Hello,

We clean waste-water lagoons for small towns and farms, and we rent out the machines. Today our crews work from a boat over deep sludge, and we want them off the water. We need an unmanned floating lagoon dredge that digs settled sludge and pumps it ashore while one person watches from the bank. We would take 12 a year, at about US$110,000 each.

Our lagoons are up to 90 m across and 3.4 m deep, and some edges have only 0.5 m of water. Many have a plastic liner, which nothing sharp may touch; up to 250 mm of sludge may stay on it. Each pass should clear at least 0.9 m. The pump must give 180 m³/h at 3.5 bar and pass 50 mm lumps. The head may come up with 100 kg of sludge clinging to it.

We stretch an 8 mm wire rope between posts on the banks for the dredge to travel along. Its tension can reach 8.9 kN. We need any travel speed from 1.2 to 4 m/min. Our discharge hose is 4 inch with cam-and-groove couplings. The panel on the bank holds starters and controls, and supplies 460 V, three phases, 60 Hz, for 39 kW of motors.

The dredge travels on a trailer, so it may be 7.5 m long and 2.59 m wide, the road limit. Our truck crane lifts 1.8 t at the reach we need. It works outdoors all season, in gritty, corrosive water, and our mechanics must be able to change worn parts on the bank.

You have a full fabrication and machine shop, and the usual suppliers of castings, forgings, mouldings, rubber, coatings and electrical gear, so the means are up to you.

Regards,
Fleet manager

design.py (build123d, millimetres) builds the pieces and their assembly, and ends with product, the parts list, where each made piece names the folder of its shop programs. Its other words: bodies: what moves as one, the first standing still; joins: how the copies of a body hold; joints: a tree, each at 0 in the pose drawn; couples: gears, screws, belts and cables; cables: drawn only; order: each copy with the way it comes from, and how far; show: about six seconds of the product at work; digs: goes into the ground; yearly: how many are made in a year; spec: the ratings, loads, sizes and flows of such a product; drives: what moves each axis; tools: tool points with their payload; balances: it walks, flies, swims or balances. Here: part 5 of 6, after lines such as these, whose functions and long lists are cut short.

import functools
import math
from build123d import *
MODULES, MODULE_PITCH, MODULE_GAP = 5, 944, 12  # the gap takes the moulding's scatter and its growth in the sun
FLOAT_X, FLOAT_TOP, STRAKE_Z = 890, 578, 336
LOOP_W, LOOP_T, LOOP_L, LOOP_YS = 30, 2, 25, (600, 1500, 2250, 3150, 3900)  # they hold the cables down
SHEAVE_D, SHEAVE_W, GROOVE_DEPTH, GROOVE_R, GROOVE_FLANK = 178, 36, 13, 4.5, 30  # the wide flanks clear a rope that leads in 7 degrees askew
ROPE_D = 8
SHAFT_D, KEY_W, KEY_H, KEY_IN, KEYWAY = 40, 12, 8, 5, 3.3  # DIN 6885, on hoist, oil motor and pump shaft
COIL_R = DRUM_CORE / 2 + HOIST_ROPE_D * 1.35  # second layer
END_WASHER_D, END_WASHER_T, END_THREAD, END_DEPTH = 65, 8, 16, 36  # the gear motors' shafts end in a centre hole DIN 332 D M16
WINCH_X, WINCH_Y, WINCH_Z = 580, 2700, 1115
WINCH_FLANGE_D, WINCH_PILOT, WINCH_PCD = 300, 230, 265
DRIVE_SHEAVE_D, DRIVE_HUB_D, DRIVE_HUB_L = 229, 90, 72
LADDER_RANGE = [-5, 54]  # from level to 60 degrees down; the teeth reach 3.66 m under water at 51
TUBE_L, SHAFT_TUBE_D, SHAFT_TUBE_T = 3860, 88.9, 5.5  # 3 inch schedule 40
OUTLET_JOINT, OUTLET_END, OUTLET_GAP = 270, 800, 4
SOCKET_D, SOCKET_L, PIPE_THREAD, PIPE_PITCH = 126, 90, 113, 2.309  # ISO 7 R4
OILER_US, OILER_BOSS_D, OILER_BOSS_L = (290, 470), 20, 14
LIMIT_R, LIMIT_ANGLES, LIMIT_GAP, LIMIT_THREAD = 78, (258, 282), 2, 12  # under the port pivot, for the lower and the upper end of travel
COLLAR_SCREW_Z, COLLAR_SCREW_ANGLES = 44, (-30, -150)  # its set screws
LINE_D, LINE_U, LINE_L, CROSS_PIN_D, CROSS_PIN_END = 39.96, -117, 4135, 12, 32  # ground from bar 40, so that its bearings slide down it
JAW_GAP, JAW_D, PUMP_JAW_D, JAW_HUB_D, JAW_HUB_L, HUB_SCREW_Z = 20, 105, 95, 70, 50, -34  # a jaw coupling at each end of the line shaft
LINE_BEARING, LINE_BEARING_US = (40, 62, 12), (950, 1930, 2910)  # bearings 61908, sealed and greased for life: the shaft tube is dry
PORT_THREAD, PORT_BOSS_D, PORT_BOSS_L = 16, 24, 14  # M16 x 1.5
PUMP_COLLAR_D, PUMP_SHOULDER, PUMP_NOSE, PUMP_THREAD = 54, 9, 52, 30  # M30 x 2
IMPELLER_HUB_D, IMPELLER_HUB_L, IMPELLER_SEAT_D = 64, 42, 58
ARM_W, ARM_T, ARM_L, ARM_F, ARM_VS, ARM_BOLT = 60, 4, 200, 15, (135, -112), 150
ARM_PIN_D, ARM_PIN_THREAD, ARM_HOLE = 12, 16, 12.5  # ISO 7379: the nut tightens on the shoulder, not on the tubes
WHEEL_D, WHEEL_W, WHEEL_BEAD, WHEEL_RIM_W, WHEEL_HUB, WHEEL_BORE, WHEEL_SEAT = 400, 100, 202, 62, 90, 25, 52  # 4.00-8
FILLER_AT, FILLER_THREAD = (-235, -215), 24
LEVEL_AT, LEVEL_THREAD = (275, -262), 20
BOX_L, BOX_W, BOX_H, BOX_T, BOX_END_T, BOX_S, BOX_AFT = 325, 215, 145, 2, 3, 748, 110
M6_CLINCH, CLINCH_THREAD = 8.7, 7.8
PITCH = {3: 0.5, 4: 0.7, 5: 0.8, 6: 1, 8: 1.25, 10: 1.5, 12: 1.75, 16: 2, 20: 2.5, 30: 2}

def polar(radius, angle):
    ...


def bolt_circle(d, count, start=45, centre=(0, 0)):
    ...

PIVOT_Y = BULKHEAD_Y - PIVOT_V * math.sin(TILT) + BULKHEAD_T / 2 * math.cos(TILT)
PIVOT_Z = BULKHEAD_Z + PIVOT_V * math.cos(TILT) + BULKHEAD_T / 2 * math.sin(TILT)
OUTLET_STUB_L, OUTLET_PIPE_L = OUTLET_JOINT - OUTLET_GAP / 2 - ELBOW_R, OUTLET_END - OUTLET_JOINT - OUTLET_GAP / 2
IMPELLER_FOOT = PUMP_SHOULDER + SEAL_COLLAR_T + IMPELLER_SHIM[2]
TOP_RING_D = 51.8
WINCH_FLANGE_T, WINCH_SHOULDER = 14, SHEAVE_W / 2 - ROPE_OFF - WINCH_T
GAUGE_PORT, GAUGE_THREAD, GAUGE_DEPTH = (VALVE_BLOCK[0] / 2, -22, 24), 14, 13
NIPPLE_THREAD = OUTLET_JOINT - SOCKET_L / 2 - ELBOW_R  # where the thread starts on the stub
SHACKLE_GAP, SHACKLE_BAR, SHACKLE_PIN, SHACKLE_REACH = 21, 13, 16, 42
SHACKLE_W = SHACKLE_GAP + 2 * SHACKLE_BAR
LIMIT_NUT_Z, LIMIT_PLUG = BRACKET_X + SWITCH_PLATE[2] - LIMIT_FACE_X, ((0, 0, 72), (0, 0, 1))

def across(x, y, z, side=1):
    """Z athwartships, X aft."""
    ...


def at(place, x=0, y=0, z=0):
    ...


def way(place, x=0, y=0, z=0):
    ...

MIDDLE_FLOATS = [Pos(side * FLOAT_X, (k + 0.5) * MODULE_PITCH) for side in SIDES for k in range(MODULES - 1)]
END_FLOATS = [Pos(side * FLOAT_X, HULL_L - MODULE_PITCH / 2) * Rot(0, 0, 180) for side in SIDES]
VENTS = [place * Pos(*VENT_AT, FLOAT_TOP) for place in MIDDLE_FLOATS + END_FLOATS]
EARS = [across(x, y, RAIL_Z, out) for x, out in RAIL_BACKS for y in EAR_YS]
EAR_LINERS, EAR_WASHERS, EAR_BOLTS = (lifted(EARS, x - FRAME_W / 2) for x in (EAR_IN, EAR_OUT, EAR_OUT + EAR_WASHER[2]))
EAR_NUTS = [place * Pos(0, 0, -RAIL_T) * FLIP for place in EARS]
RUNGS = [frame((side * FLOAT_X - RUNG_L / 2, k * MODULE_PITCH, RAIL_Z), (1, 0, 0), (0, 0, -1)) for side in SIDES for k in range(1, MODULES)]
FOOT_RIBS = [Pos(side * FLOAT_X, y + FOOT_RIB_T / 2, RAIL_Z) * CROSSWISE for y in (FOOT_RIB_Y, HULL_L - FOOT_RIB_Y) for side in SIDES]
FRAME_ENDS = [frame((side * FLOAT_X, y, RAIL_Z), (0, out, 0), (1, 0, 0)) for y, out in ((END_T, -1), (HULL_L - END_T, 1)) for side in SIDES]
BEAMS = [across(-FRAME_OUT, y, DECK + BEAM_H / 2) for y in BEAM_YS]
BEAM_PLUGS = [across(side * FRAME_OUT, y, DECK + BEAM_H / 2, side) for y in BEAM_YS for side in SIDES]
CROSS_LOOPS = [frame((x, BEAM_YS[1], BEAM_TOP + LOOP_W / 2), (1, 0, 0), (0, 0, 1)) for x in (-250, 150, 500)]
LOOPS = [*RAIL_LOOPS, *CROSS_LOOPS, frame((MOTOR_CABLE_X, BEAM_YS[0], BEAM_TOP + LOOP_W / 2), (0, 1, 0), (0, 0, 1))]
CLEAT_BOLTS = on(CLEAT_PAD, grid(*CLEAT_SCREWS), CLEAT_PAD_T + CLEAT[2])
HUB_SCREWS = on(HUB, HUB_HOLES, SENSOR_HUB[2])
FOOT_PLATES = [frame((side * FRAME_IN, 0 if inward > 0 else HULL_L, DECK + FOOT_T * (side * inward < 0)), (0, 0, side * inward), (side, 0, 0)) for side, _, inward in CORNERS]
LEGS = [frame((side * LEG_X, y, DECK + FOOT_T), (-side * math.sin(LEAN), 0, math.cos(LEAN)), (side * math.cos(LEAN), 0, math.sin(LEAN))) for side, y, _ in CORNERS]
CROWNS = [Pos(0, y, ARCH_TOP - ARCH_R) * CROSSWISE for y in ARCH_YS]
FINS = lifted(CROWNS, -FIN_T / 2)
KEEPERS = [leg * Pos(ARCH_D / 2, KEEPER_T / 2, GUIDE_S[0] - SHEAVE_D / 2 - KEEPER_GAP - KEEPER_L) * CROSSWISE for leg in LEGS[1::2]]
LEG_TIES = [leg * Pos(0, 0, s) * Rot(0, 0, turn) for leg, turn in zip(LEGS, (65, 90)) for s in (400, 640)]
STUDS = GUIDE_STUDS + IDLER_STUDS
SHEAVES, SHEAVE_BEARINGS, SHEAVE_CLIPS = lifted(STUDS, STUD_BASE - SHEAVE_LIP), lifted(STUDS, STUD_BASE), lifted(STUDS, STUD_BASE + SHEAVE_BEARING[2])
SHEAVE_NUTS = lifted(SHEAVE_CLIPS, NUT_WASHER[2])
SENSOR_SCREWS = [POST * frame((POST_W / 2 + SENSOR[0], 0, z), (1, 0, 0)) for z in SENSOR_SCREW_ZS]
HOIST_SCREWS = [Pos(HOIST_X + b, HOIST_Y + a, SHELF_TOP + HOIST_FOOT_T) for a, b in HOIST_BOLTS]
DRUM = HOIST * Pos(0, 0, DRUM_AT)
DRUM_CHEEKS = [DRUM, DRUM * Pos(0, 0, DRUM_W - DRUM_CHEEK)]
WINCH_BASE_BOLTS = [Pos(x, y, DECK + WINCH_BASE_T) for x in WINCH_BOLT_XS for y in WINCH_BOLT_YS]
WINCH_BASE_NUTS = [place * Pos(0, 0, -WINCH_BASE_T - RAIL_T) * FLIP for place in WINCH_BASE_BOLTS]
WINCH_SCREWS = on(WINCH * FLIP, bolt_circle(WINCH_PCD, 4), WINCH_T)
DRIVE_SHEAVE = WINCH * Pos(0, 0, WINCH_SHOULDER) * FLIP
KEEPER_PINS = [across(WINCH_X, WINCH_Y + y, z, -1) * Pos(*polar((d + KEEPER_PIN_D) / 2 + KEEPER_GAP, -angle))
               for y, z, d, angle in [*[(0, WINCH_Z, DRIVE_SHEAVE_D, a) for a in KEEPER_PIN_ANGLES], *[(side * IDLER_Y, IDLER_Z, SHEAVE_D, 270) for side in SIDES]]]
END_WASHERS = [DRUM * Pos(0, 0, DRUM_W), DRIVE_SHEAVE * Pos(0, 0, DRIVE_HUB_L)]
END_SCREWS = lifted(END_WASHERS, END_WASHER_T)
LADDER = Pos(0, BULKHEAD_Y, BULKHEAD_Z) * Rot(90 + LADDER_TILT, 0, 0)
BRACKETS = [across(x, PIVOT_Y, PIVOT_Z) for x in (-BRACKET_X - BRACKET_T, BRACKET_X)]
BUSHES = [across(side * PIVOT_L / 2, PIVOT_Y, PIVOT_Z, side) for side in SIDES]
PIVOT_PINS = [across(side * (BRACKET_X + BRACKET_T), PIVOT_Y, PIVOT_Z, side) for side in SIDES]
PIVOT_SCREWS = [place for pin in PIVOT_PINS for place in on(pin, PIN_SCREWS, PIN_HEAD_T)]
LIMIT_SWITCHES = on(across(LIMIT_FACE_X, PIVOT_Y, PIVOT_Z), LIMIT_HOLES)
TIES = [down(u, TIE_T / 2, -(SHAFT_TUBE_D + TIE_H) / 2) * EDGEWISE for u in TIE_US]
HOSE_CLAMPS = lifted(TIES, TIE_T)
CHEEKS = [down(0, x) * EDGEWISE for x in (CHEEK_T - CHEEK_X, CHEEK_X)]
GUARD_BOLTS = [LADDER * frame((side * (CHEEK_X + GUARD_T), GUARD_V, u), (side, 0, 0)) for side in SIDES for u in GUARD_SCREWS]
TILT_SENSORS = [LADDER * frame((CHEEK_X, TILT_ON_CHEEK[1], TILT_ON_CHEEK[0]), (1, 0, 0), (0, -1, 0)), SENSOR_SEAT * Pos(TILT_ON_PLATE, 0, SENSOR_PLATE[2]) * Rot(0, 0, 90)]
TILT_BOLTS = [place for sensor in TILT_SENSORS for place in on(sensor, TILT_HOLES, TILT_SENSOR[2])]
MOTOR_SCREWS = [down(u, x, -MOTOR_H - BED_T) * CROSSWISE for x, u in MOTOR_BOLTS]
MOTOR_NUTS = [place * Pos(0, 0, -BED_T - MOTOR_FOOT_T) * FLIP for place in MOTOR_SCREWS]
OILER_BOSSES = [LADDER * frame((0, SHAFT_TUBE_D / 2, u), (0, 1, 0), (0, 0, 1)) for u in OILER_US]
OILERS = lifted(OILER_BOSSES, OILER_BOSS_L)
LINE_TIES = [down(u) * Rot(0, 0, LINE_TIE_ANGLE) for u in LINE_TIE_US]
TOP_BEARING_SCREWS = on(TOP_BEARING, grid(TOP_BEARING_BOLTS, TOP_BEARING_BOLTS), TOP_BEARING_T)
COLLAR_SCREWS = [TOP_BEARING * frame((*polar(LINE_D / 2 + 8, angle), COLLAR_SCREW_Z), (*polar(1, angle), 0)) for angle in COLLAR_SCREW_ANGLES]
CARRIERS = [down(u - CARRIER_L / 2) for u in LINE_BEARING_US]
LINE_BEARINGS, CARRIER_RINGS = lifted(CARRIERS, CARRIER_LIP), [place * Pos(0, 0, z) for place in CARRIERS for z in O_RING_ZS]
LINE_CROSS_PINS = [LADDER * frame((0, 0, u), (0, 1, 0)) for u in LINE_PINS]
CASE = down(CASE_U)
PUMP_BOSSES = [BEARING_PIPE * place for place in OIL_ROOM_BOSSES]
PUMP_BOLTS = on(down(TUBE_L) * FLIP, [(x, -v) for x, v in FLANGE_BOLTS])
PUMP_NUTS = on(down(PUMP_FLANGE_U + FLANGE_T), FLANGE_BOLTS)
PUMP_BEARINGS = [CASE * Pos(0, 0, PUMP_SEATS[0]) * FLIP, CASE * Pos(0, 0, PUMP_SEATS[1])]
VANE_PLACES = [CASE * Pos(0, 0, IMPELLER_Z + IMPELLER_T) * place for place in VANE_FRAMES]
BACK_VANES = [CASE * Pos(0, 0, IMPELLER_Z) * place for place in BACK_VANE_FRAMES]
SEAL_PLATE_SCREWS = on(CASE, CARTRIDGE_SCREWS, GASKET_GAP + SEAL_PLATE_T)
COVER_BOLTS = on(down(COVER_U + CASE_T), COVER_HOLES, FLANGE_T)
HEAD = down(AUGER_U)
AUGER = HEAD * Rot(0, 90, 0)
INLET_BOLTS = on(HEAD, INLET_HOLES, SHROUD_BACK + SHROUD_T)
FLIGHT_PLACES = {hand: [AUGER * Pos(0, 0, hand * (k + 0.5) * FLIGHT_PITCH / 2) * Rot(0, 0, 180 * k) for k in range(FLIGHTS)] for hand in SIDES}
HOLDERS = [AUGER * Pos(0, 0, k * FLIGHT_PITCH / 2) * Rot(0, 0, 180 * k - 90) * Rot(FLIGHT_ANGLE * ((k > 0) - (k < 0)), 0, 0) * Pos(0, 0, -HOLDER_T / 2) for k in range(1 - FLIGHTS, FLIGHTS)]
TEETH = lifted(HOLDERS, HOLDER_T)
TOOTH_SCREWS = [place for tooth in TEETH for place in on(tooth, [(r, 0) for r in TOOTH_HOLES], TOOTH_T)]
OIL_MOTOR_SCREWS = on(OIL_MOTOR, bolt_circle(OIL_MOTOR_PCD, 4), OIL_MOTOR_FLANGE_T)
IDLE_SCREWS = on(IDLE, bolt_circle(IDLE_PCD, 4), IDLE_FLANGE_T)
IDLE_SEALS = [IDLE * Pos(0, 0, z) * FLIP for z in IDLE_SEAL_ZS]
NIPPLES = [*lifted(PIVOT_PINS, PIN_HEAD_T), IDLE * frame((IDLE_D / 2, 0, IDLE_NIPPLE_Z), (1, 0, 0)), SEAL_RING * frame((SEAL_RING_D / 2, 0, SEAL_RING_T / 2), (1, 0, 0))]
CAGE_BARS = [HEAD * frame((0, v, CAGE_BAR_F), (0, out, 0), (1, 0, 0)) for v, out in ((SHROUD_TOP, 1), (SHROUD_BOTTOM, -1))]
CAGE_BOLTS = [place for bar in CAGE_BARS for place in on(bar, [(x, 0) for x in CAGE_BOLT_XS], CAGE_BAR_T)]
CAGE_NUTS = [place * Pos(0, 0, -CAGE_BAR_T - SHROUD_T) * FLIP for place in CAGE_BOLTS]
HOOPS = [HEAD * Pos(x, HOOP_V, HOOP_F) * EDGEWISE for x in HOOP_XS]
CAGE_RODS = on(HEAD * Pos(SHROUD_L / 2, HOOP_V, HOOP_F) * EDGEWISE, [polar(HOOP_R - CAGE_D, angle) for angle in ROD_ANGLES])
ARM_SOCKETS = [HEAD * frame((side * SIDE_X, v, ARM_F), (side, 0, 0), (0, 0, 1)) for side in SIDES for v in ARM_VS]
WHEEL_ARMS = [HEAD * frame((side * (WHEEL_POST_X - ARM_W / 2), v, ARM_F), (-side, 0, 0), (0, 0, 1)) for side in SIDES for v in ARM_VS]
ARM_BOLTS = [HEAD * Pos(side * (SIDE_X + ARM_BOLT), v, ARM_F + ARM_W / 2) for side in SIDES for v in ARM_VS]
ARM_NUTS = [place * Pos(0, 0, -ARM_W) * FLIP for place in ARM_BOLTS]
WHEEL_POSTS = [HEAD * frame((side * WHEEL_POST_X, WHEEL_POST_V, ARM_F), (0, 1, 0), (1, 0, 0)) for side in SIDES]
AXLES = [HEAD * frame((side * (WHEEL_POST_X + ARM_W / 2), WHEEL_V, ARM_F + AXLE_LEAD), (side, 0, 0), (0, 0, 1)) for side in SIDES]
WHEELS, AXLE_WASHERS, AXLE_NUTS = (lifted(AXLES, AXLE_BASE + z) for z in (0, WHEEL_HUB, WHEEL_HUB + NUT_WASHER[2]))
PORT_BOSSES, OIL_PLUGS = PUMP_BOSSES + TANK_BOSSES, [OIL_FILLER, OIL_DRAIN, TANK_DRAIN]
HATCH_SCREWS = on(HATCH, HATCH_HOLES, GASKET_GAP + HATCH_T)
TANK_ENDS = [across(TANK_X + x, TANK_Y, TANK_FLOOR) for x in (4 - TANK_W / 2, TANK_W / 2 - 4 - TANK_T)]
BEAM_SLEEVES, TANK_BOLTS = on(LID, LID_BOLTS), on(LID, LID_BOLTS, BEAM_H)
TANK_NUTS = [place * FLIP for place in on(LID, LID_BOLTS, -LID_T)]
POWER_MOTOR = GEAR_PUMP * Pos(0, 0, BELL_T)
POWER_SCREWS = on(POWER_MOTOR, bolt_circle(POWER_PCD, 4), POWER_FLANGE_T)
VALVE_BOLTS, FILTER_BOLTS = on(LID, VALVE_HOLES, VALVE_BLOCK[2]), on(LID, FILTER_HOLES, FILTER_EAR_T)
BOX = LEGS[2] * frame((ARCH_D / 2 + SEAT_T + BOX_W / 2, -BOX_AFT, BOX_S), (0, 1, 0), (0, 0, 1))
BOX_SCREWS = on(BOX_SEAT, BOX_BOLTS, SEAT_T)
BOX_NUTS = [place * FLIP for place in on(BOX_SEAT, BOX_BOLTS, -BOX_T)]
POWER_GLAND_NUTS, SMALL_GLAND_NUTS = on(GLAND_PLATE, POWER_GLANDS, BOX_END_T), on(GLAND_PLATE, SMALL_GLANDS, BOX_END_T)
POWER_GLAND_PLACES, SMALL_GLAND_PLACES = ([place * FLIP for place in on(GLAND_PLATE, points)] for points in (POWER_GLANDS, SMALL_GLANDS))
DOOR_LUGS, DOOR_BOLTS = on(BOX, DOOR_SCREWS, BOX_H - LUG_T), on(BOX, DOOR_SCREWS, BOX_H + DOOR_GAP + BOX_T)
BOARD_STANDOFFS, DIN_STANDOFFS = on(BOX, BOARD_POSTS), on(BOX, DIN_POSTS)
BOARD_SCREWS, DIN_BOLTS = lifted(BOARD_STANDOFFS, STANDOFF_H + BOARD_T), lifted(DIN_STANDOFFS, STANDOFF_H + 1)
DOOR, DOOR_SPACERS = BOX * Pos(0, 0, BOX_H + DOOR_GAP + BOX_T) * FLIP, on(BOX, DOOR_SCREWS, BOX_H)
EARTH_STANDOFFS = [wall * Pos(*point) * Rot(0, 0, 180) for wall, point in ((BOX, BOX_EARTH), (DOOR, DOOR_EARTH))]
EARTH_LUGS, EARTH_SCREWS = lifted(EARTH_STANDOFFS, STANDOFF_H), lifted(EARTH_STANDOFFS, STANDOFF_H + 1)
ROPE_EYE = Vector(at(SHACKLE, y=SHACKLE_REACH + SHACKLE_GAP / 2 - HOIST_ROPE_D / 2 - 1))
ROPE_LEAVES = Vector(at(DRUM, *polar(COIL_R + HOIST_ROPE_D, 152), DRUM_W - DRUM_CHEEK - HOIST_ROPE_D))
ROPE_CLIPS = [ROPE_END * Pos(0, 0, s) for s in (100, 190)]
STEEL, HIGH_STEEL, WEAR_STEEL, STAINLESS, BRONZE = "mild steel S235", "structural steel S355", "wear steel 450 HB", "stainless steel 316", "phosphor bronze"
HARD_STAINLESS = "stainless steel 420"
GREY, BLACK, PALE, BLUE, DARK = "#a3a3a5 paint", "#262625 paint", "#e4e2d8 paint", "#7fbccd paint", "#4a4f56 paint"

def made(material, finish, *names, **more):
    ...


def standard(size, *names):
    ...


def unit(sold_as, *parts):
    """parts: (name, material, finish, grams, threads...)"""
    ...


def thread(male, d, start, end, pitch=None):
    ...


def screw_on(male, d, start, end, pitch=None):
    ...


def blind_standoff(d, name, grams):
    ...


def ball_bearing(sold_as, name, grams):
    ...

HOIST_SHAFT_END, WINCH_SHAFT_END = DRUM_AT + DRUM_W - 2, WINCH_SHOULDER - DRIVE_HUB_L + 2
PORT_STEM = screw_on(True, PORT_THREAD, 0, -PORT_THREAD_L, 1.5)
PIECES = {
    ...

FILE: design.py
    **made(HIGH_STEEL, BLACK, "Impeller hub", threads=[screw_on(False, PUMP_THREAD, 0, IMPELLER_HUB_L)]),
    **made(HIGH_STEEL, "#8d8676 paint", "Auger tube", "Drive hub", "Idle hub", "Right flight", "Left flight", "Tooth holder"),
    **made(WEAR_STEEL, GREY, "Tooth"),
    **made(STEEL, DARK, "Tank shell", "Tank end", "Tank lid", "Motor ring", "Hatch cover"),
    **made(STEEL, PALE, "Box shell", "Box end", "Gland plate", "Door lug", "Box door"),
    **made("steel C45", "zinc steel", "Guide sheave", "Drive sheave"),
    **made(HIGH_STEEL, "zinc steel", "Pilot ring"),
    **made(HIGH_STEEL, "#6a6a6c paint", "Hoist drum", "Drum cheek"),
    **made(STEEL, "zinc steel", "End washer", "Bearing spacer", "Bearing carrier"),
    **made(STAINLESS, "stainless steel", "Ear sleeve", "Sheave stud", "Wheel axle", "Pivot pin", "Bearing cartridge", "Seal plate", "Seal collar"),
    **made(HARD_STAINLESS, "stainless steel", "Stub shaft"),
    **made(STAINLESS, "stainless steel", "Pump shaft", threads=[screw_on(True, PUMP_THREAD, IMPELLER_FOOT + 2 * PITCH[PUMP_THREAD], PUMP_NOSE)]),
    **made("hardened shaft steel", "bright steel", "Line shaft"),
    **made(BRONZE, "bronze", "Pivot bush"),
    **made("rubber NBR", "black rubber", "Flange gasket", "Cover gasket", "Cartridge gasket", "Hatch gasket"),
    **made("foam", "black rubber", "Door seal"),
    **made("FR4", "green", "Relay board"),
    **unit("extra large washer ISO 7094 11 x 34 x 3, A4", ("Ear washer", STAINLESS, "stainless steel", 19)),
    **unit("rubber tube 16 x 28, EPDM, cut to length", ("Ear bush", "rubber EPDM", "black rubber", 28)),
    **unit("weld-in tank boss 32, polyethylene, with vented screw cap", ("Float vent", "HDPE", "black plastic", 22)),
    **unit("shoulder screw ISO 7379 12 x 60, M10, A4", ("Arm bolt", STAINLESS, "stainless steel", 80, screw_on(True, 10, -ARM_W, -ARM_W - ARM_PIN_THREAD))),
    **standard("ISO7040 M10", "Ear nut", "Winch nut", "Pump nut", "Cage nut", "Arm nut", "Tank nut"),
    **standard("ISO7040 M20", "Sheave nut", "Axle nut"),
    **standard("ISO7040 M12", "Motor nut"),
    **standard("ISO4017 M16x40", "End screw"),
    **standard("ISO4017 M12x60", "Motor screw"),
    **standard("ISO4017 M12x40", "Hoist screw"),
    **standard("ISO4017 M12x30", "Top bearing screw", "Inlet screw"),
    **standard("ISO4017 M12x20", "Traverse screw"),
    **standard("ISO4017 M10x90", "Ear bolt"),
    **standard("ISO4017 M10x70", "Tank bolt"),
    **standard("ISO4017 M10x55", "Cleat screw"),
    **standard("ISO4017 M10x40", "Pump bolt"),
    **standard("ISO4017 M10x30", "Winch bolt"),
    **standard("ISO4017 M10x25", "Cover screw", "Cage bolt", "Tooth screw"),
    **standard("ISO4017 M8x40", "Hose clamp screw"),
    **standard("ISO4017 M8x16", "Hatch screw"),
    **standard("ISO4017 M8x12", "Guard screw"),
    **standard("ISO4017 M6x16", "Box screw"),
    **standard("ISO4762 M12x40", "Power unit screw", "Auger motor screw"),
    **standard("ISO4762 M10x20", "Idle screw"),
    **standard("ISO4762 M8x20", "Pivot screw"),
    **standard("ISO4762 M6x60", "Valve screw"),
    **standard("ISO4762 M6x16", "Filter screw"),
    **standard("ISO4762 M5x50", "Sensor screw"),
    **standard("ISO4762 M5x30", "Tilt sensor screw", "Sensor hub screw"),
    **standard("ISO10642 M8x20", "Cartridge screw"),
    **standard("ISO4026 M8x8", "Collar screw"),
    **standard("ISO4026 M8x12", "Jaw hub screw"),
    **standard("ISO7045 M5x12", "Door screw"),
    **standard("ISO7045 M5x6", "Earth screw"),
    **standard("ISO7045 M4x6", "Terminal rail screw"),
    **standard("ISO7045 M3x6", "Board screw"),
    **blind_standoff(5, "Earth standoff", 3),
    **blind_standoff(4, "Terminal rail standoff", 4),
    **blind_standoff(3, "Board standoff", 1),
    **unit("self-clinching blind nut M6", ("Box nut", STAINLESS, "stainless steel", 4, screw_on(False, 6, -0.9, CLINCH_THREAD))),
    **unit("spacer 5.3 x 10 x 4, A4", ("Door spacer", STAINLESS, "stainless steel", 2)),
    **unit("thick washer DIN 7349 21 x 44 x 8, A4", ("Sheave washer", STAINLESS, "stainless steel", 75), ("Axle washer", STAINLESS, "stainless steel", 75)),
    **unit("shim ring DIN 988 30 x 42 x 1, A4", ("Impeller shim", STAINLESS, "stainless steel", 5)),
    **unit("crimp ring terminal M5, 10 mm2, DIN 46234", ("Earth lug", "copper", "bright steel", 3)),
    **unit("spring pin ISO 8752 12 x 70, stainless", ("Shaft pin", "stainless spring steel 301", "stainless steel", 41)),
    **unit("spring pin ISO 8752 12 x 100, stainless", ("Auger pin", "stainless spring steel 301", "stainless steel", 58)),
    **unit("parallel key DIN 6885 A 12 x 8 x 45", ("Pump key", "steel C45", "bright steel", 32)),
    **unit("internal circlip DIN 472 72 x 2.5, stainless", ("Sheave circlip", "stainless spring steel 301", "stainless steel", 18)),
    **unit("internal circlip DIN 472 72 x 2.5", ("Idle circlip", "spring steel", "blackened steel", 18)),
    **unit("internal circlip DIN 472 80 x 2.5", ("Foot circlip", "spring steel", "blackened steel", 22)),
    **unit("internal circlip DIN 472 85 x 3", ("Pump circlip", "spring steel", "blackened steel", 31)),
    **unit("external circlip DIN 471 35 x 1.5", ("Stub circlip", "spring steel", "blackened steel", 4)),
    **unit("grease nipple DIN 71412 A M6", ("Grease nipple", STAINLESS, "stainless steel", 3, screw_on(True, 6, 0, -5.5))),
    **unit("ribbed tube plug 80 x 50", ("Beam plug", "LDPE", "grey plastic", 20)),
    **unit("ribbed tube plug 60 x 60", ("Post plug", "LDPE", "black plastic", 18)),
    **ball_bearing("double-row ball bearing 3207-2RS, 35 x 72 x 27", "Sheave bearing", 440),
    **unit("taper roller bearing 30209, 45 x 85 x 20.75", ("Pump bearing inner ring", "bearing steel 100Cr6", "bright steel", 322), ("Pump bearing outer ring", "bearing steel 100Cr6", "bright steel", 158)),
    **ball_bearing("self-aligning ball bearing 2207-2RS, 35 x 72 x 23", "Idle bearing", 410),
    **ball_bearing("self-aligning ball bearing 1208, 40 x 80 x 18", "Foot bearing", 420),
    **ball_bearing("ball bearing 61908-2RS, 40 x 62 x 12", "Line bearing", 120),
    "Carrier O-ring": {"bought": "ORING 69x5.3", "material": "rubber NBR", "finish": "black rubber"},
    **unit("four-bolt flange ball bearing, bore 40, sealed stainless insert, set-screw locking", ("Top bearing housing", "cast iron", DARK, 1620),
           ("Top bearing ring", "stainless steel 440C", "stainless steel", 280, *[thread(False, 8, *[(*polar(d / 2, angle), COLLAR_SCREW_Z) for d in (TOP_RING_D, SHAFT_D)]) for angle in COLLAR_SCREW_ANGLES])),
    **unit("rotary shaft seal 40 x 62 x 7, type A, NBR", ("Foot seal", "rubber NBR", "black rubber", 27)),
    **unit("rotary shaft seal 45 x 62 x 8, type A, NBR, stainless spring", ("Auger seal", "rubber NBR", "black rubber", 24)),
    **unit("rotary shaft seal 50 x 72 x 8, type A, NBR, stainless spring", ("Drive seal", "rubber NBR", "black rubber", 34)),
    **unit("bore sealing cap 72 x 9, NBR", ("Sealing cap", "rubber NBR", "black rubber", 40)),
    **unit("mechanical face seal 40, EN 12756 L1K, tungsten carbide, NBR bellows with clamp band, 10 bar", ("Seal seat", "tungsten carbide", "bright steel", 170), ("Seal head", STAINLESS, "stainless steel", 230)),
    **unit("helical gear motor with spring brake and thermal protector, 0.55 kW 460 V 1.3 A, 200:1, 8.5 rpm, 570 N m, foot mounted, shaft 40", ("Hoist gearcase", "cast iron", "#b5d3cf paint", 30000),
           ("Hoist motor", "aluminium", BLUE, 12000), ("Hoist shaft", "steel C45", "bright steel", 2000, screw_on(False, END_THREAD, HOIST_SHAFT_END, HOIST_SHAFT_END - END_DEPTH))),
    **unit("helical gear motor with motor-set variator, speed pickup and thermal protector, 0.75 kW 460 V 1.6 A, 1.4 to 6.9 rpm, 800 N m, flange 300, shaft 50, 17 kN overhung",
           ("Traverse gearcase", "cast iron", "#a5d0da paint", 78000, *[thread(False, 12, (x, y, 0), (x, y, WINCH_FLANGE_T)) for x, y in bolt_circle(WINCH_PCD, 4)]),
           ("Traverse motor", "aluminium", BLUE, 12000), ("Traverse shaft", "steel C45", "bright steel", 3000, screw_on(False, END_THREAD, WINCH_SHAFT_END, WINCH_SHAFT_END + END_DEPTH))),
    **unit("high-output induction motor 180L B3, 30 kW, 1750 rpm, 460 V 52 A, IP55, with thermal protector",
           ("Pump motor", "cast iron", DARK, 237000), ("Pump motor shaft", "steel C45", "bright steel", 3300)),
    **unit("jaw coupling 48, 310 N m, bores 48 and 40", ("Motor jaw hub", "cast iron", "blackened steel", 1900), ("Shaft jaw hub", "cast iron", "blackened steel", 1700), ("Jaw spider", "TPU", "orange plastic", 70)),
    **unit("jaw coupling 42, 450 N m, bores 40 and 40", ("Foot jaw hub", "cast iron", "blackened steel", 1500), ("Foot spider", "TPU", "red plastic", 60),
           ("Pump jaw hub", "cast iron", "blackened steel", 1500, thread(False, 8, (JAW_HUB_D / 2, 0, HUB_SCREW_Z), (SHAFT_D / 2 + KEYWAY, 0, HUB_SCREW_Z)))),
    **unit("orbital hydraulic motor 400 cm3, 622 N m at 120 bar, 60 rpm, shaft 40", ("Auger motor", "cast iron", BLACK, 20000), ("Auger motor shaft", "alloy steel 42CrMo4", "bright steel", 2000)),
    **unit("induction motor 132M B5, 7.5 kW, 1750 rpm, 460 V 13 A, IP55, with thermal protector", ("Power unit motor", "aluminium", "#5c5d5c paint", 48000), ("Power unit motor shaft", "steel C45", "bright steel", 1500)),
    **unit("hydraulic gear pump 16 cm3, 26 l/min, 200 bar, with bell housing 300, gasket, coupling and strainer", ("Gear pump", "aluminium", "aluminium", 6200), ("Gear pump shaft", "steel C45", "bright steel", 1400)),
    **unit("4/3 solenoid valve CETOP 3, open centre, coils 24 V 1.2 A, on tank-top subplate with gasket and 140 bar relief valve",
           ("Auger valve", "cast iron", DARK, 4600, thread(False, GAUGE_THREAD, GAUGE_PORT, (GAUGE_PORT[0] - GAUGE_DEPTH, *GAUGE_PORT[1:]), 1.5))),
    **unit("tank-top return filter 40 l/min, 25 micron, with gasket", ("Return filter", "aluminium", "#8f1620 paint", 600)),
    **unit("filler breather M24 x 1.5", ("Filler breather", "PA6", "black plastic", 45, screw_on(True, FILLER_THREAD, 0, -12, 1.5))),
    **unit("oil reservoir 0.6 l with a vent screw in its cap, foot M12, two unions for hose 10", ("Oiler base", "brass", "#33302a paint", 420, screw_on(True, 12, 0, -12)), ("Oiler glass", "PC", "#e8792a plastic", 150)),
    **unit("weld-in boss M16 x 1.5, 24 x 14", ("Port boss", STEEL, DARK, 28, screw_on(False, PORT_THREAD, PORT_BOSS_L, 0, 1.5))),
    **unit("screw plug DIN 910 M16 x 1.5, A4, with sealing ring", ("Oil plug", STAINLESS, "stainless steel", 38, PORT_STEM)),
    **unit("oil sight glass M16 x 1.5, with sealing ring", ("Sight glass", "brass", "brass", 25, PORT_STEM)),
    **unit("elbow union M16 x 1.5 for hose 10, A4, with sealing ring", ("Feed elbow", STAINLESS, "stainless steel", 85, PORT_STEM)),
    **unit("weld-on boss M12, 20 x 14", ("Oiler boss", STEEL, GREY, 23, screw_on(False, 12, OILER_BOSS_L, 0))),
    **unit("butt-weld elbow 4 inch schedule 40, 90 degrees, short radius", ("Elbow", STEEL, GREY, 2600)),
    **unit("weld nipple R4, 114.3 x 6", ("Outlet stub", STEEL, GREY, 2600, screw_on(True, PIPE_THREAD, NIPPLE_THREAD - 2, OUTLET_STUB_L, PIPE_PITCH))),
    **unit("weld-on pipe socket Rp4", ("Pipe socket", STEEL, GREY, 1600, screw_on(False, PIPE_THREAD, -SOCKET_L / 2, OUTLET_GAP / 2, PIPE_PITCH))),
    **unit("cam and groove adapter 4 inch, weld end", ("Cam adapter", STAINLESS, "stainless steel", 1900)),
    **unit("cam and groove clamp coupler 4 inch, with hose shank and clips", ("Cam coupler", "aluminium", "aluminium", 2100)),
    **unit("twin hose clamp DIN 3015-3, 19", ("Hose clamp", "PP", "black plastic", 60)),
    **unit("split square rubber grommet, hole 26, EPDM", ("Grommet", "rubber EPDM", "black rubber", 5)),
    **unit("cable tie 370 x 7.6, weatherproof", ("Cable tie", "PA6", "grey plastic", 4), ("Oil line tie", "PA6", "black plastic", 4)),
    **unit("cable cleat for 3 cables of 22, with rubber liners, holds 5 kN", ("Cable cleat", "PA6", "black plastic", 620)),
    **unit("dee shackle 2 t, galvanised", ("Shackle", "steel C45", "zinc steel", 190, screw_on(False, SHACKLE_PIN, -SHACKLE_GAP / 2, -SHACKLE_W / 2)),
           ("Shackle pin", "steel C45", "zinc steel", 100, screw_on(True, SHACKLE_PIN, SHACKLE_BAR - SHACKLE_W, -SHACKLE_W))),
    **unit("wire rope clip 6.5, galvanised", ("Rope clip", "steel C45", "zinc steel", 70)),
    **unit("galvanised wire rope 6.4, 7 x 19, 8 m, with swaged stop", ("Hoist rope", "steel wire rope", "zinc steel", 1300)),
    **unit("pneumatic wheel 4.00-8, 400 x 100, bore 25, 200 kg, foam filled", ("Wheel rim", STEEL, BLACK, 1980), ("Wheel bearings", "bearing steel 100Cr6", "bright steel", 290), ("Tyre", "rubber", "black rubber", 4500)),
    **unit("photoelectric proximity sensor 24 V, range 0.3 m, IP67", ("End sensor", "PBT-GF30", "#dfe3e6 plastic", 220)),
    **unit("inductive proximity switch M12 x 1, range 4, 24 V, normally open, IP68, with lock nut and plug", ("Limit switch", STAINLESS, "stainless steel", 40, screw_on(True, LIMIT_THREAD, 0, LIMIT_NUT_Z, 1))),
    **unit("inclination sensor 24 V, 4 to 20 mA, IP68, with plug", ("Tilt sensor", "PBT-GF30", "black plastic", 110)),
    **unit("sensor distribution box, 8 sockets M12, 24 V 4 A, IP68, with plugs", ("Sensor hub", "PBT-GF30", "black plastic", 330)),
    **unit("oil level and temperature switch M20 x 1.5, 24 V, opens at 70 C, with plug", ("Level switch", "brass", "brass", 180, screw_on(True, LEVEL_THREAD, 0, -12, 1.5))),
    **unit("pressure switch M14 x 1.5, 24 V, set to 130 bar, with plug", ("Pressure switch", STAINLESS, "stainless steel", 130, screw_on(True, GAUGE_THREAD, 0, 1 - GAUGE_DEPTH, 1.5))),
    **unit("cable gland M32 x 1.5, cable 15 to 25, IP68", ("Power gland", "PA6", "black plastic", 32, screw_on(True, 32, 0, -11, 1.5))),
    **unit("gland locknut M32 x 1.5", ("Power gland nut", "PA6", "black plastic", 5, screw_on(False, 32, 0, 6, 1.5))),
    **unit("cable gland M20 x 1.5, cable 6 to 12, IP68", ("Small gland", "PA6", "black plastic", 12, screw_on(True, 20, 0, -11, 1.5))),
    **unit("gland locknut M20 x 1.5", ("Small gland nut", "PA6", "black plastic", 2, screw_on(False, 20, 0, 6, 1.5))),
    **unit("mounting rail EN 60715 35 x 7.5", ("Terminal rail", "galvanised steel DX51D", "zinc steel", 65)),
    **unit("clip-on terminal blocks 16 mm2 76 A 800 V, 3 ways and 2 earths", ("Power terminals", "PA6 V0", "grey plastic", 175)),
    **unit("clip-on double-deck terminal blocks 2.5 mm2 24 A 500 V, 17 slices", ("Small terminals", "PA6 V0", "grey plastic", 220)),
    **unit("clip-on earth terminal blocks 2.5 mm2, 4 slices", ("Earth terminals", "PA6 V0", "green plastic", 45)),
    **unit("latching mushroom emergency stop switch, hole 22, IP65, 2 NC 10 A", ("Stop button", "PA6", "red plastic", 28, screw_on(True, 22, -0.5, -13, 1.5)),
           ("Stop contacts", "PA6", "grey plastic", 32, screw_on(False, 22, -BOX_T, -13, 1.5))),
}

COPIES = {"Middle float": MIDDLE_FLOATS, "End float": END_FLOATS, "Ear sleeve": EARS, "Ear bolt": EAR_BOLTS, "Ear nut": EAR_NUTS, "Rung": RUNGS, "Frame end": FRAME_ENDS, "Beam plug": BEAM_PLUGS,
          "Foot plate": FOOT_PLATES, "Arch leg": LEGS, "Sensor screw": SENSOR_SCREWS, "Hoist screw": HOIST_SCREWS, "End washer": END_WASHERS, "End screw": END_SCREWS,
          "Winch bolt": WINCH_BASE_BOLTS, "Winch nut": WINCH_BASE_NUTS, "Traverse screw": WINCH_SCREWS, "Pivot pin": PIVOT_PINS, "Pivot screw": PIVOT_SCREWS, "Grease nipple": NIPPLES,
          "Pivot bush": BUSHES, "Tube tie": TIES, "Hose clamp": HOSE_CLAMPS, "Hose clamp screw": HOSE_CLAMPS, "Motor cheek": CHEEKS, "Oiler base": OILERS, "Oiler glass": OILERS, "Rope clip": ROPE_CLIPS,
          "Motor screw": MOTOR_SCREWS, "Guard screw": GUARD_BOLTS, "Top bearing screw": TOP_BEARING_SCREWS, "Collar screw": COLLAR_SCREWS, "Shaft pin": LINE_CROSS_PINS,
          "Pump bolt": PUMP_BOLTS, "Pump nut": PUMP_NUTS, "Cartridge screw": SEAL_PLATE_SCREWS, "Pump bearing inner ring": PUMP_BEARINGS, "Pump bearing outer ring": PUMP_BEARINGS,
          "Impeller vane": VANE_PLACES, "Cover screw": COVER_BOLTS, "Inlet screw": INLET_BOLTS, "Right flight": FLIGHT_PLACES[1], "Left flight": FLIGHT_PLACES[-1], "Tooth holder": HOLDERS, "Tooth": TEETH,
          "Tooth screw": TOOTH_SCREWS, "Auger motor screw": OIL_MOTOR_SCREWS, "Idle screw": IDLE_SCREWS, "Cage bar": CAGE_BARS, "Cage hoop": HOOPS, "Cage rod": CAGE_RODS, "Cage bolt": CAGE_BOLTS,
          "Cage nut": CAGE_NUTS, "Arm socket": ARM_SOCKETS, "Wheel arm": WHEEL_ARMS, "Arm bolt": ARM_BOLTS, "Arm nut": ARM_NUTS, "Wheel post": WHEEL_POSTS, "Post plug": WHEEL_POSTS, "Wheel axle": AXLES,
          "Wheel bearings": WHEELS, "Cable loop": LOOPS, "Grommet": LOOPS, "Cable tie": LEG_TIES, "Axle nut": AXLE_NUTS, "Tank bolt": TANK_BOLTS, "Tank nut": TANK_NUTS, "Power unit screw": POWER_SCREWS, "Valve screw": VALVE_BOLTS,
          "Filter screw": FILTER_BOLTS, "Door lug": DOOR_LUGS, "Box nut": BOX_NUTS, "Box screw": BOX_SCREWS, "Power gland": POWER_GLAND_PLACES, "Power gland nut": POWER_GLAND_NUTS,
          "Small gland": SMALL_GLAND_PLACES, "Small gland nut": SMALL_GLAND_NUTS, "Terminal rail standoff": DIN_STANDOFFS, "Terminal rail screw": DIN_BOLTS, "Board standoff": BOARD_STANDOFFS,
          "Board screw": BOARD_SCREWS, "Door screw": DOOR_BOLTS, "Sheave stud": STUDS, "Sheave nut": SHEAVE_NUTS, "Cross beam": BEAMS, "Arch crown": CROWNS, "Guide fin": FINS, "Rope keeper": KEEPERS,
          "Ear bush": EARS, "Foot rib": FOOT_RIBS, "Beam sleeve": BEAM_SLEEVES, "Oiler boss": OILER_BOSSES, "Motor nut": MOTOR_NUTS, "Door spacer": DOOR_SPACERS,
          "Earth standoff": EARTH_STANDOFFS, "Earth lug": EARTH_LUGS, "Earth screw": EARTH_SCREWS, "Pivot bracket": BRACKETS, "Tank end": TANK_ENDS, "Drum cheek": DRUM_CHEEKS,
          "Float vent": VENTS, "Ear liner": EAR_LINERS, "Cleat screw": CLEAT_BOLTS, "Sensor hub screw": HUB_SCREWS, "Tilt sensor": TILT_SENSORS, "Tilt sensor screw": TILT_BOLTS, "Sheave washer": SHEAVE_CLIPS,
          "Keeper pin": KEEPER_PINS, "Limit switch": LIMIT_SWITCHES, "Oil line tie": LINE_TIES, "Bearing carrier": CARRIERS, "Carrier O-ring": CARRIER_RINGS, "Line bearing inner ring": LINE_BEARINGS,
          "Line bearing outer ring": LINE_BEARINGS, "Port boss": PORT_BOSSES, "Oil plug": OIL_PLUGS, "Back vane": BACK_VANES, "Auger seal": IDLE_SEALS, "Axle plate": AXLES, "Axle washer": AXLE_WASHERS,
          "Hatch screw": HATCH_SCREWS, "Ear washer": EAR_WASHERS}


def every(*pieces):
    """The names of all copies; a name that has its number stands for itself."""
    return [name for piece in pieces for name in ([piece] if piece[-1].isdigit() else [f"{piece}-{k + 1}" for k in range(len(COPIES.get(piece, [0])))])]


def joined(how, first, *others):
    """Each copy of the others to first."""
    return [[name, every(first)[0], how] for name in every(*others)]


SHEAVE_NUMBERS, CARRIER_NUMBERS = range(1, len(STUDS) + 1), range(1, len(CARRIERS) + 1)
PUMP_BOSS_NAMES, TANK_BOSS_NAMES = every("Port boss")[:len(PUMP_BOSSES)], every("Port boss")[len(PUMP_BOSSES):]
FLOAT_ROWS = [[*every("Middle float")[k * (MODULES - 1):(k + 1) * (MODULES - 1)], f"End float-{k + 1}"] for k in (0, 1)]

BODIES = {
    "hull": ["Rail-1"],
    "ladder": every("Pivot tube", "Pivot bush", "Limit vane", "Bulkhead", "Shaft tube", "Tube collar", "Discharge tube", "Tube tie", "Hose clamp", "Hose clamp screw", "Lug flange", "Motor cheek", "Motor bed",
                    "Tilt sensor-1", "Tilt sensor screw-1", "Tilt sensor screw-2", "Elbow", "Outlet stub", "Pipe socket", "Outlet pipe", "Cam adapter", "Cam coupler", "Oiler boss", "Oiler base", "Oiler glass",
                    "Oil line tie", "Shackle", "Shackle pin", "Rope clip", "Pump motor", "Motor screw", "Motor nut", "Coupling guard", "Guard screw", "Top bearing housing", "Top bearing screw",
                    "Bearing carrier", "Carrier O-ring", "Line bearing outer ring", "Pilot ring", "Foot seal", "Foot bearing outer ring", "Foot circlip", "Flange gasket", "Pump flange", "Pump bolt", "Pump nut",
                    "Pump pipe", "Bearing pipe", *PUMP_BOSS_NAMES, "Oil plug-1", "Oil plug-2", "Feed elbow", "Casing back", "Casing scroll", "Casing ring", "Cutwater", "Bearing cartridge", "Seal plate",
                    "Cartridge gasket", "Cartridge screw", "Pump bearing outer ring", "Bearing spacer", "Pump circlip", "Seal seat", "Cover gasket", "Suction cover", "Cover flange", "Cover screw",
                    "Suction neck", "Inlet flange", "Shroud", "Inlet pad", "Inlet screw", "Drive side", "Idle side", "Auger motor", "Auger motor screw", "Seal ring", "Drive seal", "Idle housing", "Idle screw",
                    "Idle bearing outer ring", "Idle circlip", "Auger seal", "Sealing cap", "Grease nipple-3", "Grease nipple-4", "Cage bar", "Cage hoop", "Cage rod", "Cage bolt", "Cage nut",
                    "Arm socket", "Wheel arm", "Arm bolt", "Arm nut", "Wheel post", "Post plug", "Axle plate", "Wheel axle", "Wheel bearings", "Axle washer", "Axle nut"),
    "pump rotor": every("Pump motor shaft", "Motor jaw hub", "Jaw spider", "Shaft jaw hub", "Top bearing ring", "Collar screw", "Line shaft", "Line bearing inner ring", "Foot bearing inner ring", "Shaft pin",
                        "Foot jaw hub", "Foot spider", "Pump jaw hub", "Jaw hub screw", "Pump shaft", "Pump key", "Pump bearing inner ring", "Seal head", "Seal collar", "Impeller shim", "Impeller hub", "Impeller disc",
                        "Impeller vane", "Back vane"),
    "auger": every("Auger tube", "Drive hub", "Idle hub", "Right flight", "Left flight", "Tooth holder", "Tooth", "Tooth screw", "Auger motor shaft", "Stub shaft", "Auger pin", "Idle bearing inner ring", "Stub circlip"),
    "starboard wheel": ["Wheel rim-1", "Tyre-1"],
    "port wheel": ["Wheel rim-2", "Tyre-2"],
    "drum": every("Hoist shaft", "Hoist drum", "Drum cheek", "Hoist rope", "End washer-1", "End screw-1"),
    "drive sheave": every("Traverse shaft", "Drive sheave", "End washer-2", "End screw-2"),
    "oil pump rotor": every("Power unit motor shaft", "Gear pump shaft"),
    **{f"sheave {k}": [f"Guide sheave-{k}", f"Sheave bearing outer ring-{k}", f"Sheave circlip-{k}"] for k in SHEAVE_NUMBERS},
}

# Steel is welded by MIG, in fillets or butts; the stainless studs, axles and adapter take a 309L filler, and the wear plate is preheated. Polyethylene is welded by hot gas.
# Screws without a lock nut are set with thread locker; it also seals the screws of the pump's covers and of the tank's lid, the pilot ring and the pipe socket.
JOINS = [
    *[[liner, module, "weld"] for liner, module in zip(every("Ear liner"), [name for row in FLOAT_ROWS for name in row * 2 for _ in range(2)])],
    *[[vent_, module, "weld"] for vent_, module in zip(every("Float vent"), every("Middle float", "End float"))],
    *[[f"Rung-{k + 1}", f"Rail-{k // (MODULES - 1) * 2 + r}", "weld"] for k in range(len(RUNGS)) for r in (1, 2)],
    *[[f"Foot rib-{k + 1}", other, "weld"] for k in range(4) for other in (f"Rail-{k % 2 * 2 + 1}", f"Rail-{k % 2 * 2 + 2}", f"Foot plate-{k + 1}")],
    *[[f"Beam sleeve-{k + 1}", f"Cross beam-{k % 2 + 1}", "weld"] for k in range(4)],
    *[[f"Frame end-{k + 1}", f"Rail-{k % 2 * 2 + r}", "weld"] for k in range(4) for r in (1, 2)],
    *[[beam, f"Rail-{r}", "weld"] for beam in every("Cross beam") for r in (1, 2, 3, 4)],
    *[[f"Beam plug-{k + 1}", f"Cross beam-{k // 2 + 1}", "press"] for k in range(4)],  # tube plugs hold by ribs that fold over
    *[[f"{a}-{k + 1}", b, "weld"] for k in range(4) for a, b in (("Foot plate", f"Rail-{k % 2 * 2 + 1}"), ("Foot plate", f"Frame end-{k + 1}"), ("Arch leg", f"Foot plate-{k + 1}"),
                                                                ("Arch leg", f"Arch crown-{k // 2 + 1}"), ("Lifting gusset", f"Arch leg-{k + 1}"), ("Lifting gusset", f"Foot plate-{k + 1}"))],
    *[pair for k in (1, 2) for pair in joined("weld", f"Guide fin-{k}", f"Arch crown-{k}", f"Sheave stud-{2 * k}") + joined("weld", f"Arch leg-{2 * k}", f"Rope keeper-{k}", f"Sheave stud-{2 * k - 1}")],
    *[[loop_, seat, "weld"] for loop_, seat in zip(every("Cable loop"), ["Rail-1"] * len(LOOP_YS) + ["Rail-3"] * len(LOOP_YS) + ["Cross beam-2"] * len(CROSS_LOOPS) + ["Cross beam-1"])],
    *[[f"Cable tie-{k + 1}", f"Arch leg-{k // 2 + 1}", "tie"] for k in range(len(LEG_TIES))],
    *[[grommet_, loop_, "snap"] for grommet_, loop_ in zip(every("Grommet"), every("Cable loop"))],
    *joined("weld", "Guide fin-1", "Sensor post"),
    *joined("weld", "Shelf back", "Arch crown-1", "Hoist shelf", "Shelf rib"),
    *joined("weld", "Hoist shelf", "Shelf rib"),
    *joined("weld", "Box seat", "Arch crown-2", "Arch leg-3"),
    *joined("weld", "Cross beam-1", "Pivot bracket", "Sensor plate"),
    *joined("weld", "Pivot bracket-2", "Switch plate"),
    *joined("weld", "Pivot tube", "Limit vane"),
    *joined("weld", "Rail-2", "Cleat pad"),
    *joined("weld", "Winch housing", "Winch base", "Idler pad", "Keeper pin"),
    *joined("weld", "Idler pad", "Sheave stud-5", "Sheave stud-6"),
    *[[f"Sheave bearing outer ring-{k}", f"Guide sheave-{k}", "press"] for k in SHEAVE_NUMBERS],
    *[[f"Sheave circlip-{k}", f"Guide sheave-{k}", "snap"] for k in SHEAVE_NUMBERS],
    *joined("weld", "Hoist drum", "Drum cheek"),
    *joined("linked", "Hoist drum", "Hoist rope"),
    *joined("weld", "Bulkhead", "Pivot tube", "Shaft tube", "Tube collar", "Discharge tube", "Motor cheek"),
    *joined("weld", "Shaft tube", "Tube collar", "Tube tie", "Lug flange", "Oiler boss"),
    *joined("tie", "Shaft tube", "Oil line tie"),
    *joined("weld", "Discharge tube", "Tube tie", "Lug flange", "Elbow"),
    *joined("weld", "Outlet stub", "Elbow", "Motor cheek-1"),
    *joined("weld", "Motor bed", "Motor cheek"),
    *joined("weld", "Outlet pipe", "Cam adapter", "Pipe socket"),
    *joined("clamp", "Cam coupler", "Cam adapter"),  # two cams lock in the adapter's groove and draw it onto a gasket
    *joined("press", "Pivot tube", "Pivot bush"),
    *joined("linked", "Lug flange", "Shackle pin"),
    *joined("press", "Line shaft", "Shaft pin"),  # spring pins are 0.5 larger until they are driven in
    *joined("glue", "Line shaft", "Line bearing inner ring", "Foot bearing inner ring"),  # retaining compound
    *[[f"Line bearing outer ring-{k}", f"Bearing carrier-{k}", "press"] for k in CARRIER_NUMBERS],
    *joined("press", "Shaft tube", "Carrier O-ring"),
    *[[name, f"Bearing carrier-{k // 2 + 1}", "snap"] for k, name in enumerate(every("Carrier O-ring"))],
    *joined("press", "Pilot ring", "Lug flange", "Foot seal"),
    *joined("snap", "Pilot ring", "Foot circlip"),
    *joined("press", "Pump motor shaft", "Motor jaw hub"),  # H7/k6, with a key and a set screw
    *joined("press", "Power unit motor shaft", "Gear pump shaft"),  # H7/k6, with a key and a set screw
    *[[pipe_, plate, "weld"] for pipe_ in every("Pump pipe", "Bearing pipe") for plate in every("Pump flange", "Casing back")],
    *joined("weld", "Bearing pipe", *PUMP_BOSS_NAMES),
    *joined("weld", "Casing back", "Casing scroll", "Cutwater"),
    *joined("weld", "Casing scroll", "Casing ring", "Cutwater"),
    *joined("weld", "Suction cover", "Cover flange"),
    *joined("weld", "Suction neck", "Suction cover", "Inlet flange"),
    *joined("weld", "Impeller disc", "Impeller hub", "Impeller vane", "Back vane"),
    *joined("press", "Pump shaft", "Pump bearing inner ring", "Pump jaw hub"),
    *joined("clamp", "Pump shaft", "Seal head"),  # a band holds its bellows on the shaft, and its spring bears on the seal collar
    *joined("weld", "Bearing cartridge", "Seal plate"),
    *joined("press", "Bearing cartridge", "Seal seat"),  # in a rubber cup
    *joined("snap", "Bearing cartridge", "Pump circlip"),
    *joined("weld", "Shroud", "Inlet pad", "Drive side", "Idle side"),
    *joined("weld", "Idle side", "Arm socket-1", "Arm socket-2"),
    *joined("weld", "Drive side", "Arm socket-3", "Arm socket-4"),
    *joined("weld", "Auger tube", "Drive hub", "Idle hub", "Right flight", "Left flight", "Tooth holder"),
    *joined("press", "Stub shaft", "Auger pin", "Idle bearing inner ring"),  # the pin springs as those of the line shaft do
    *joined("snap", "Stub shaft", "Stub circlip"),
    *joined("press", "Idle housing", "Auger seal", "Sealing cap"),
    *joined("snap", "Idle housing", "Idle circlip"),
    *joined("press", "Seal ring", "Drive seal"),
    *[[hoop_, bar, "weld"] for hoop_ in every("Cage hoop") for bar in every("Cage bar", "Cage rod")],
    *[pair for k in (1, 2) for pair in joined("weld", f"Wheel post-{k}", f"Wheel arm-{2 * k - 1}", f"Wheel arm-{2 * k}", f"Axle plate-{k}") + joined("press", f"Wheel post-{k}", f"Post plug-{k}")],
    *[[axle_, plate, "weld"] for axle_, plate in zip(every("Wheel axle"), every("Axle plate"))],
    *joined("weld", "Tank shell", "Tank end", *TANK_BOSS_NAMES),
    *joined("weld", "Tank lid", "Tank shell", "Tank end", "Motor ring"),
    *joined("weld", "Box shell", "Box end", "Gland plate", "Door lug"),
    *joined("press", "Box shell", "Box nut", "Terminal rail standoff", "Board standoff", "Earth standoff-1"),  # clinched: the sheet flows into their grooves
    *joined("press", "Box door", "Earth standoff-2"),
    *joined("glue", "Box door", "Door seal"),
    *joined("clamp", "Terminal rail", "Power terminals", "Earth terminals", "Small terminals"),  # single blocks clip on, between two end stops
]


def hinge(name, base, moves, place, **more):
    return {"name": name, "type": "hinge", "on": base, "moves": moves, "at": at(place), "axis": way(place, z=1), **more}


JOINTS = [
    hinge("ladder", "hull", "ladder", across(0, PIVOT_Y, PIVOT_Z), range=LADDER_RANGE),
    hinge("pump", "ladder", "pump rotor", CASE),
    hinge("auger", "ladder", "auger", AUGER),
    hinge("starboard wheel", "ladder", "starboard wheel", WHEELS[0]),
    hinge("port wheel", "ladder", "port wheel", WHEELS[1]),
    hinge("hoist drum", "hull", "drum", DRUM),
    hinge("traverse", "hull", "drive sheave", DRIVE_SHEAVE),
    hinge("oil pump", "hull", "oil pump rotor", POWER_MOTOR),
    *[hinge(f"sheave {k}", "hull", f"sheave {k}", SHEAVES[k - 1]) for k in SHEAVE_NUMBERS],
]


def rope_out(angle):
    """The hoist rope's free length with the ladder let down by angle."""
    pivot = Vector(0, PIVOT_Y, PIVOT_Z)
    return ((ROPE_EYE - pivot).rotate(Axis.X, angle) + pivot - ROPE_LEAVES).length


DRUM_RATIO = round(math.degrees((rope_out(LADDER_RANGE[1]) - rope_out(0)) / COIL_R) / LADDER_RANGE[1], 1)
COUPLES = [{"follows": "hoist drum", "drive": "ladder", "ratio": DRUM_RATIO, "cable": True}]  # the mean ratio; the rope only lifts, and the ladder sinks by its weight
GUIDE_R, DRIVE_R = (d / 2 - GROOVE_DEPTH + ROPE_D / 2 for d in (SHEAVE_D, DRIVE_SHEAVE_D))
SHEAVE_TURNS = (1, -1, 1, -1, -1, -1)  # the rope passes under the lower sheaves and over the upper ones


def advance(angle):
    """The drive sheave winds the dredge ahead: the rope turns the idlers, and the bottom turns the wheels."""
    wheel = round(angle * DRIVE_R / (WHEEL_D / 2))
    return {"traverse": angle, "port wheel": wheel, "starboard wheel": -wheel, **{f"sheave {k}": round(turn * angle * DRIVE_R / GUIDE_R) for k, turn in zip(SHEAVE_NUMBERS, SHEAVE_TURNS)}}


HOIST_TORQUE, HOIST_RPM = 570, 8.5
LEAST_RATIO = math.degrees((rope_out(LADDER_RANGE[1]) - rope_out(LADDER_RANGE[1] - 1)) / COIL_R)  # at full depth
DRIVES = [
    {"joint": "ladder", "by": ["Hoist gearcase-1", "Hoist shaft-1"], "rated": round(HOIST_TORQUE * LEAST_RATIO, -2), "peak": round(1.5 * HOIST_TORQUE * LEAST_RATIO, -2), "speed": round(6 * HOIST_RPM / DRUM_RATIO, 2), "brake": True},
    {"joint": "traverse", "by": ["Traverse gearcase-1", "Traverse shaft-1"], "rated": 800, "peak": 1200, "speed": 41},  # 4.6 m/min; the rope slips at about 3.5 kN of pull
    {"joint": "pump", "by": ["Pump motor-1", "Pump motor shaft-1"], "rated": 163, "peak": 400, "speed": 10500},
    {"joint": "auger", "by": ["Auger motor-1", "Auger motor shaft-1"], "rated": 622, "peak": 720, "speed": 360},
    {"joint": "oil pump", "by": ["Power unit motor-1", "Power unit motor shaft-1"], "rated": 40, "peak": 100, "speed": 10500},
]

# ---------------------------------------------------------------- order of assembly

WORLD = Location()


def put(pieces, *moves, within=WORLD, **more):
    """A step; the moves lead from the pieces' place outward, along the axes of within."""
    names = [n for piece in pieces.split(", ") for n in ([piece] if piece[0] == "@" else every(piece))]
    path = [way(within, *move) for move in moves]
    if len(path) == 1:
        travel = math.hypot(*path[0])
        return {"put": names, "from": [round(v / travel, 6) for v in path[0]], "travel": round(travel), **more}
    return {"put": names, **({"path": path} if path else {}), **more}


def drive_in(piece, travel, then=None, only=None):
    """Steps that bring the copies of a piece in along their own axes; then: a move before that, in the product's frame."""
    steps = {}
    for k, (name, place) in enumerate(zip(every(piece), COPIES[piece])):
        if only is None or k in only:
            steps.setdefault(tuple(round(v, 3) + 0 for v in way(place, z=1)), (place, []))[1].append(name)
    return [put(", ".join(names), way(place, z=travel), *([then] if then else [])) for place, names in steps.values()]


def group(name, *steps):
    return {"group": name, "steps": list(steps)}


def sheave_steps(k):
    place, rings = STUDS[k - 1], f"Sheave bearing outer ring-{k}, Sheave bearing inner ring-{k}"
    return [group(f"sheave {k}", put(f"Guide sheave-{k}"), put(rings, (0, 0, 40), within=place), put(f"Sheave circlip-{k}", (0, 0, 20), within=place)), put(f"@sheave {k}", (0, 0, 70), within=place)]


def carrier_steps(k):
    rings = f"Line bearing outer ring-{k}, Line bearing inner ring-{k}"
    return [group(f"carrier {k}", put(f"Bearing carrier-{k}"), put(rings, (0, 0, 30), within=LADDER), put(f"Carrier O-ring-{2 * k - 1}", (0, 0, -20), within=LADDER), put(f"Carrier O-ring-{2 * k}", (0, 0, 20), within=LADDER)),
            put(f"@carrier {k}", (0, 0, LINE_U + LINE_L + 50 - LINE_BEARING_US[k - 1]), within=LADDER)]


def wheel_steps(k):
    out = (0, 0, 300)
    return [group(f"wheel leg {k}", put(f"Wheel post-{k}"), put(f"Wheel arm-{2 * k - 1}, Wheel arm-{2 * k}", (0, 0, -80), within=AXLES[k - 1]), put(f"Axle plate-{k}", out, within=AXLES[k - 1]),
                  put(f"Wheel axle-{k}", out, within=AXLES[k - 1]), put(f"Post plug-{k}", (0, 40, 0), within=HEAD)),
            put(f"@wheel leg {k}", out, within=AXLES[k - 1]), put(f"Wheel rim-{k}, Wheel bearings-{k}, Tyre-{k}", out, within=AXLES[k - 1])]


ABOVE = (0, 0, 300)
ORDER = [
    put("Middle float, End float"),
    *drive_in("Float vent", 40), *drive_in("Ear liner", 70), *drive_in("Ear bush", 70), *drive_in("Ear sleeve", 70),
    group("hull frame",
          put("Cross beam"), *drive_in("Beam sleeve", 70),
          put("Rail-1, Rail-3", (0, 0, -150)),
          put("Rung-1, Rung-2, Rung-3, Rung-4, Foot rib-1, Foot rib-3", (-400, 0, 0)), put("Rung-5, Rung-6, Rung-7, Rung-8, Foot rib-2, Foot rib-4", (400, 0, 0)),
          put("Rail-2", (-100, 0, 0)), put("Rail-4", (100, 0, 0)),
          *drive_in("Frame end", 50),
          put("Pivot bracket", (0, -200, 0)), put("Switch plate", (0, 0, -100)), put("Sensor plate, Cleat pad", ABOVE),
          put("Foot plate", ABOVE), put("Arch leg", ABOVE),
          put("Lifting gusset-1, Lifting gusset-2", (0, 100, 100), (0, 0, 400)), put("Lifting gusset-3, Lifting gusset-4", (0, -100, 100), (0, 0, 400)),
          put("Arch crown", ABOVE), put("Guide fin", ABOVE),
          put("Rope keeper", (150, 0, 0), within=LEGS[1]),
          *drive_in("Sheave stud", 120, only=range(4)),
          put("Sensor post", (0, 100, 0)),
          put("Shelf back", (0, -100, 0)), put("Hoist shelf", (0, -100, 0)), put("Shelf rib", (0, -300, 0)),
          put("Box seat", (0, 100, 0), within=BOX),
          put("Cable loop", ABOVE), *drive_in("Beam plug", 40)),
    put("@hull frame", ABOVE),
    *drive_in("Ear washer", 30), *drive_in("Ear bolt", 110),
    *drive_in("Ear nut", 150, (0, 0, 200)),
    group("tank", put("Tank shell"), *drive_in("Port boss", 40, only=(3, 4)), put("Tank end", ABOVE), put("Tank lid", ABOVE), put("Motor ring", ABOVE),
          *drive_in("Oil plug", 40, only=[2]), put("Sight glass", (0, 40, 0))),
    put("@tank", (0, 0, -30), (0, 1400, 0)),
    *drive_in("Tank bolt", 100), *drive_in("Tank nut", 40),
    put("Gear pump, Gear pump shaft", (0, 0, 400)), put("Power unit motor, Power unit motor shaft", ABOVE), *drive_in("Power unit screw", 400),
    put("Auger valve", ABOVE), *drive_in("Valve screw", 120), put("Return filter", ABOVE), *drive_in("Filter screw", 120), put("Filler breather", ABOVE),
    put("Pressure switch", (100, 0, 0)), put("Level switch", ABOVE), put("Hatch gasket", ABOVE), put("Hatch cover", ABOVE), *drive_in("Hatch screw", 60),
    group("winch",
          put("Winch base"), put("Winch housing", ABOVE), put("Idler pad", (-100, 0, 0)), *drive_in("Sheave stud", 100, only=(4, 5)), *drive_in("Keeper pin", 60),
          put("Traverse gearcase, Traverse motor, Traverse shaft", (400, 0, 0)), *drive_in("Traverse screw", 120),
          put("Drive sheave", (-120, 0, 0)), *drive_in("End washer", 40, only=[1]), *drive_in("End screw", 60, only=[1])),
    put("@winch", ABOVE), *drive_in("Winch bolt", 80),
    *[put(f"Winch nut-{k}", (0, 0, -20), (math.copysign(60, FLOAT_X - bolt.position.X), 0, 0), (0, math.copysign(80, bolt.position.Y - WINCH_Y), 0), ABOVE) for k, bolt in enumerate(WINCH_BASE_BOLTS, 1)],
    group("ladder",
          put("Bulkhead"),
          put("Pivot tube", (0, -100, 0), within=LADDER), put("Limit vane", (100, 0, 0)),
          put("Shaft tube, Discharge tube", (0, 0, 100), within=LADDER), put("Tube collar", (0, 0, TUBE_L + 50), within=LADDER),
          *drive_in("Oiler boss", 40), put("Tube tie", (150, 0, 0), within=LADDER), put("Lug flange", (0, 0, 100), within=LADDER),
          put("Elbow", (0, 0, -200), within=LADDER), put("Outlet stub", (-200, 0, 0), within=LADDER),
          put("Motor cheek-1", (-150, 0, 0), within=LADDER), put("Motor cheek-2", (150, 0, 0), within=LADDER), put("Motor bed", (0, 300, 0), within=LADDER),
          *drive_in("Pivot bush", 80),
          group("line shaft", put("Line shaft"), *[step for k in CARRIER_NUMBERS for step in carrier_steps(k)]),
          put("@line shaft", (0, 0, LINE_L), within=LADDER),
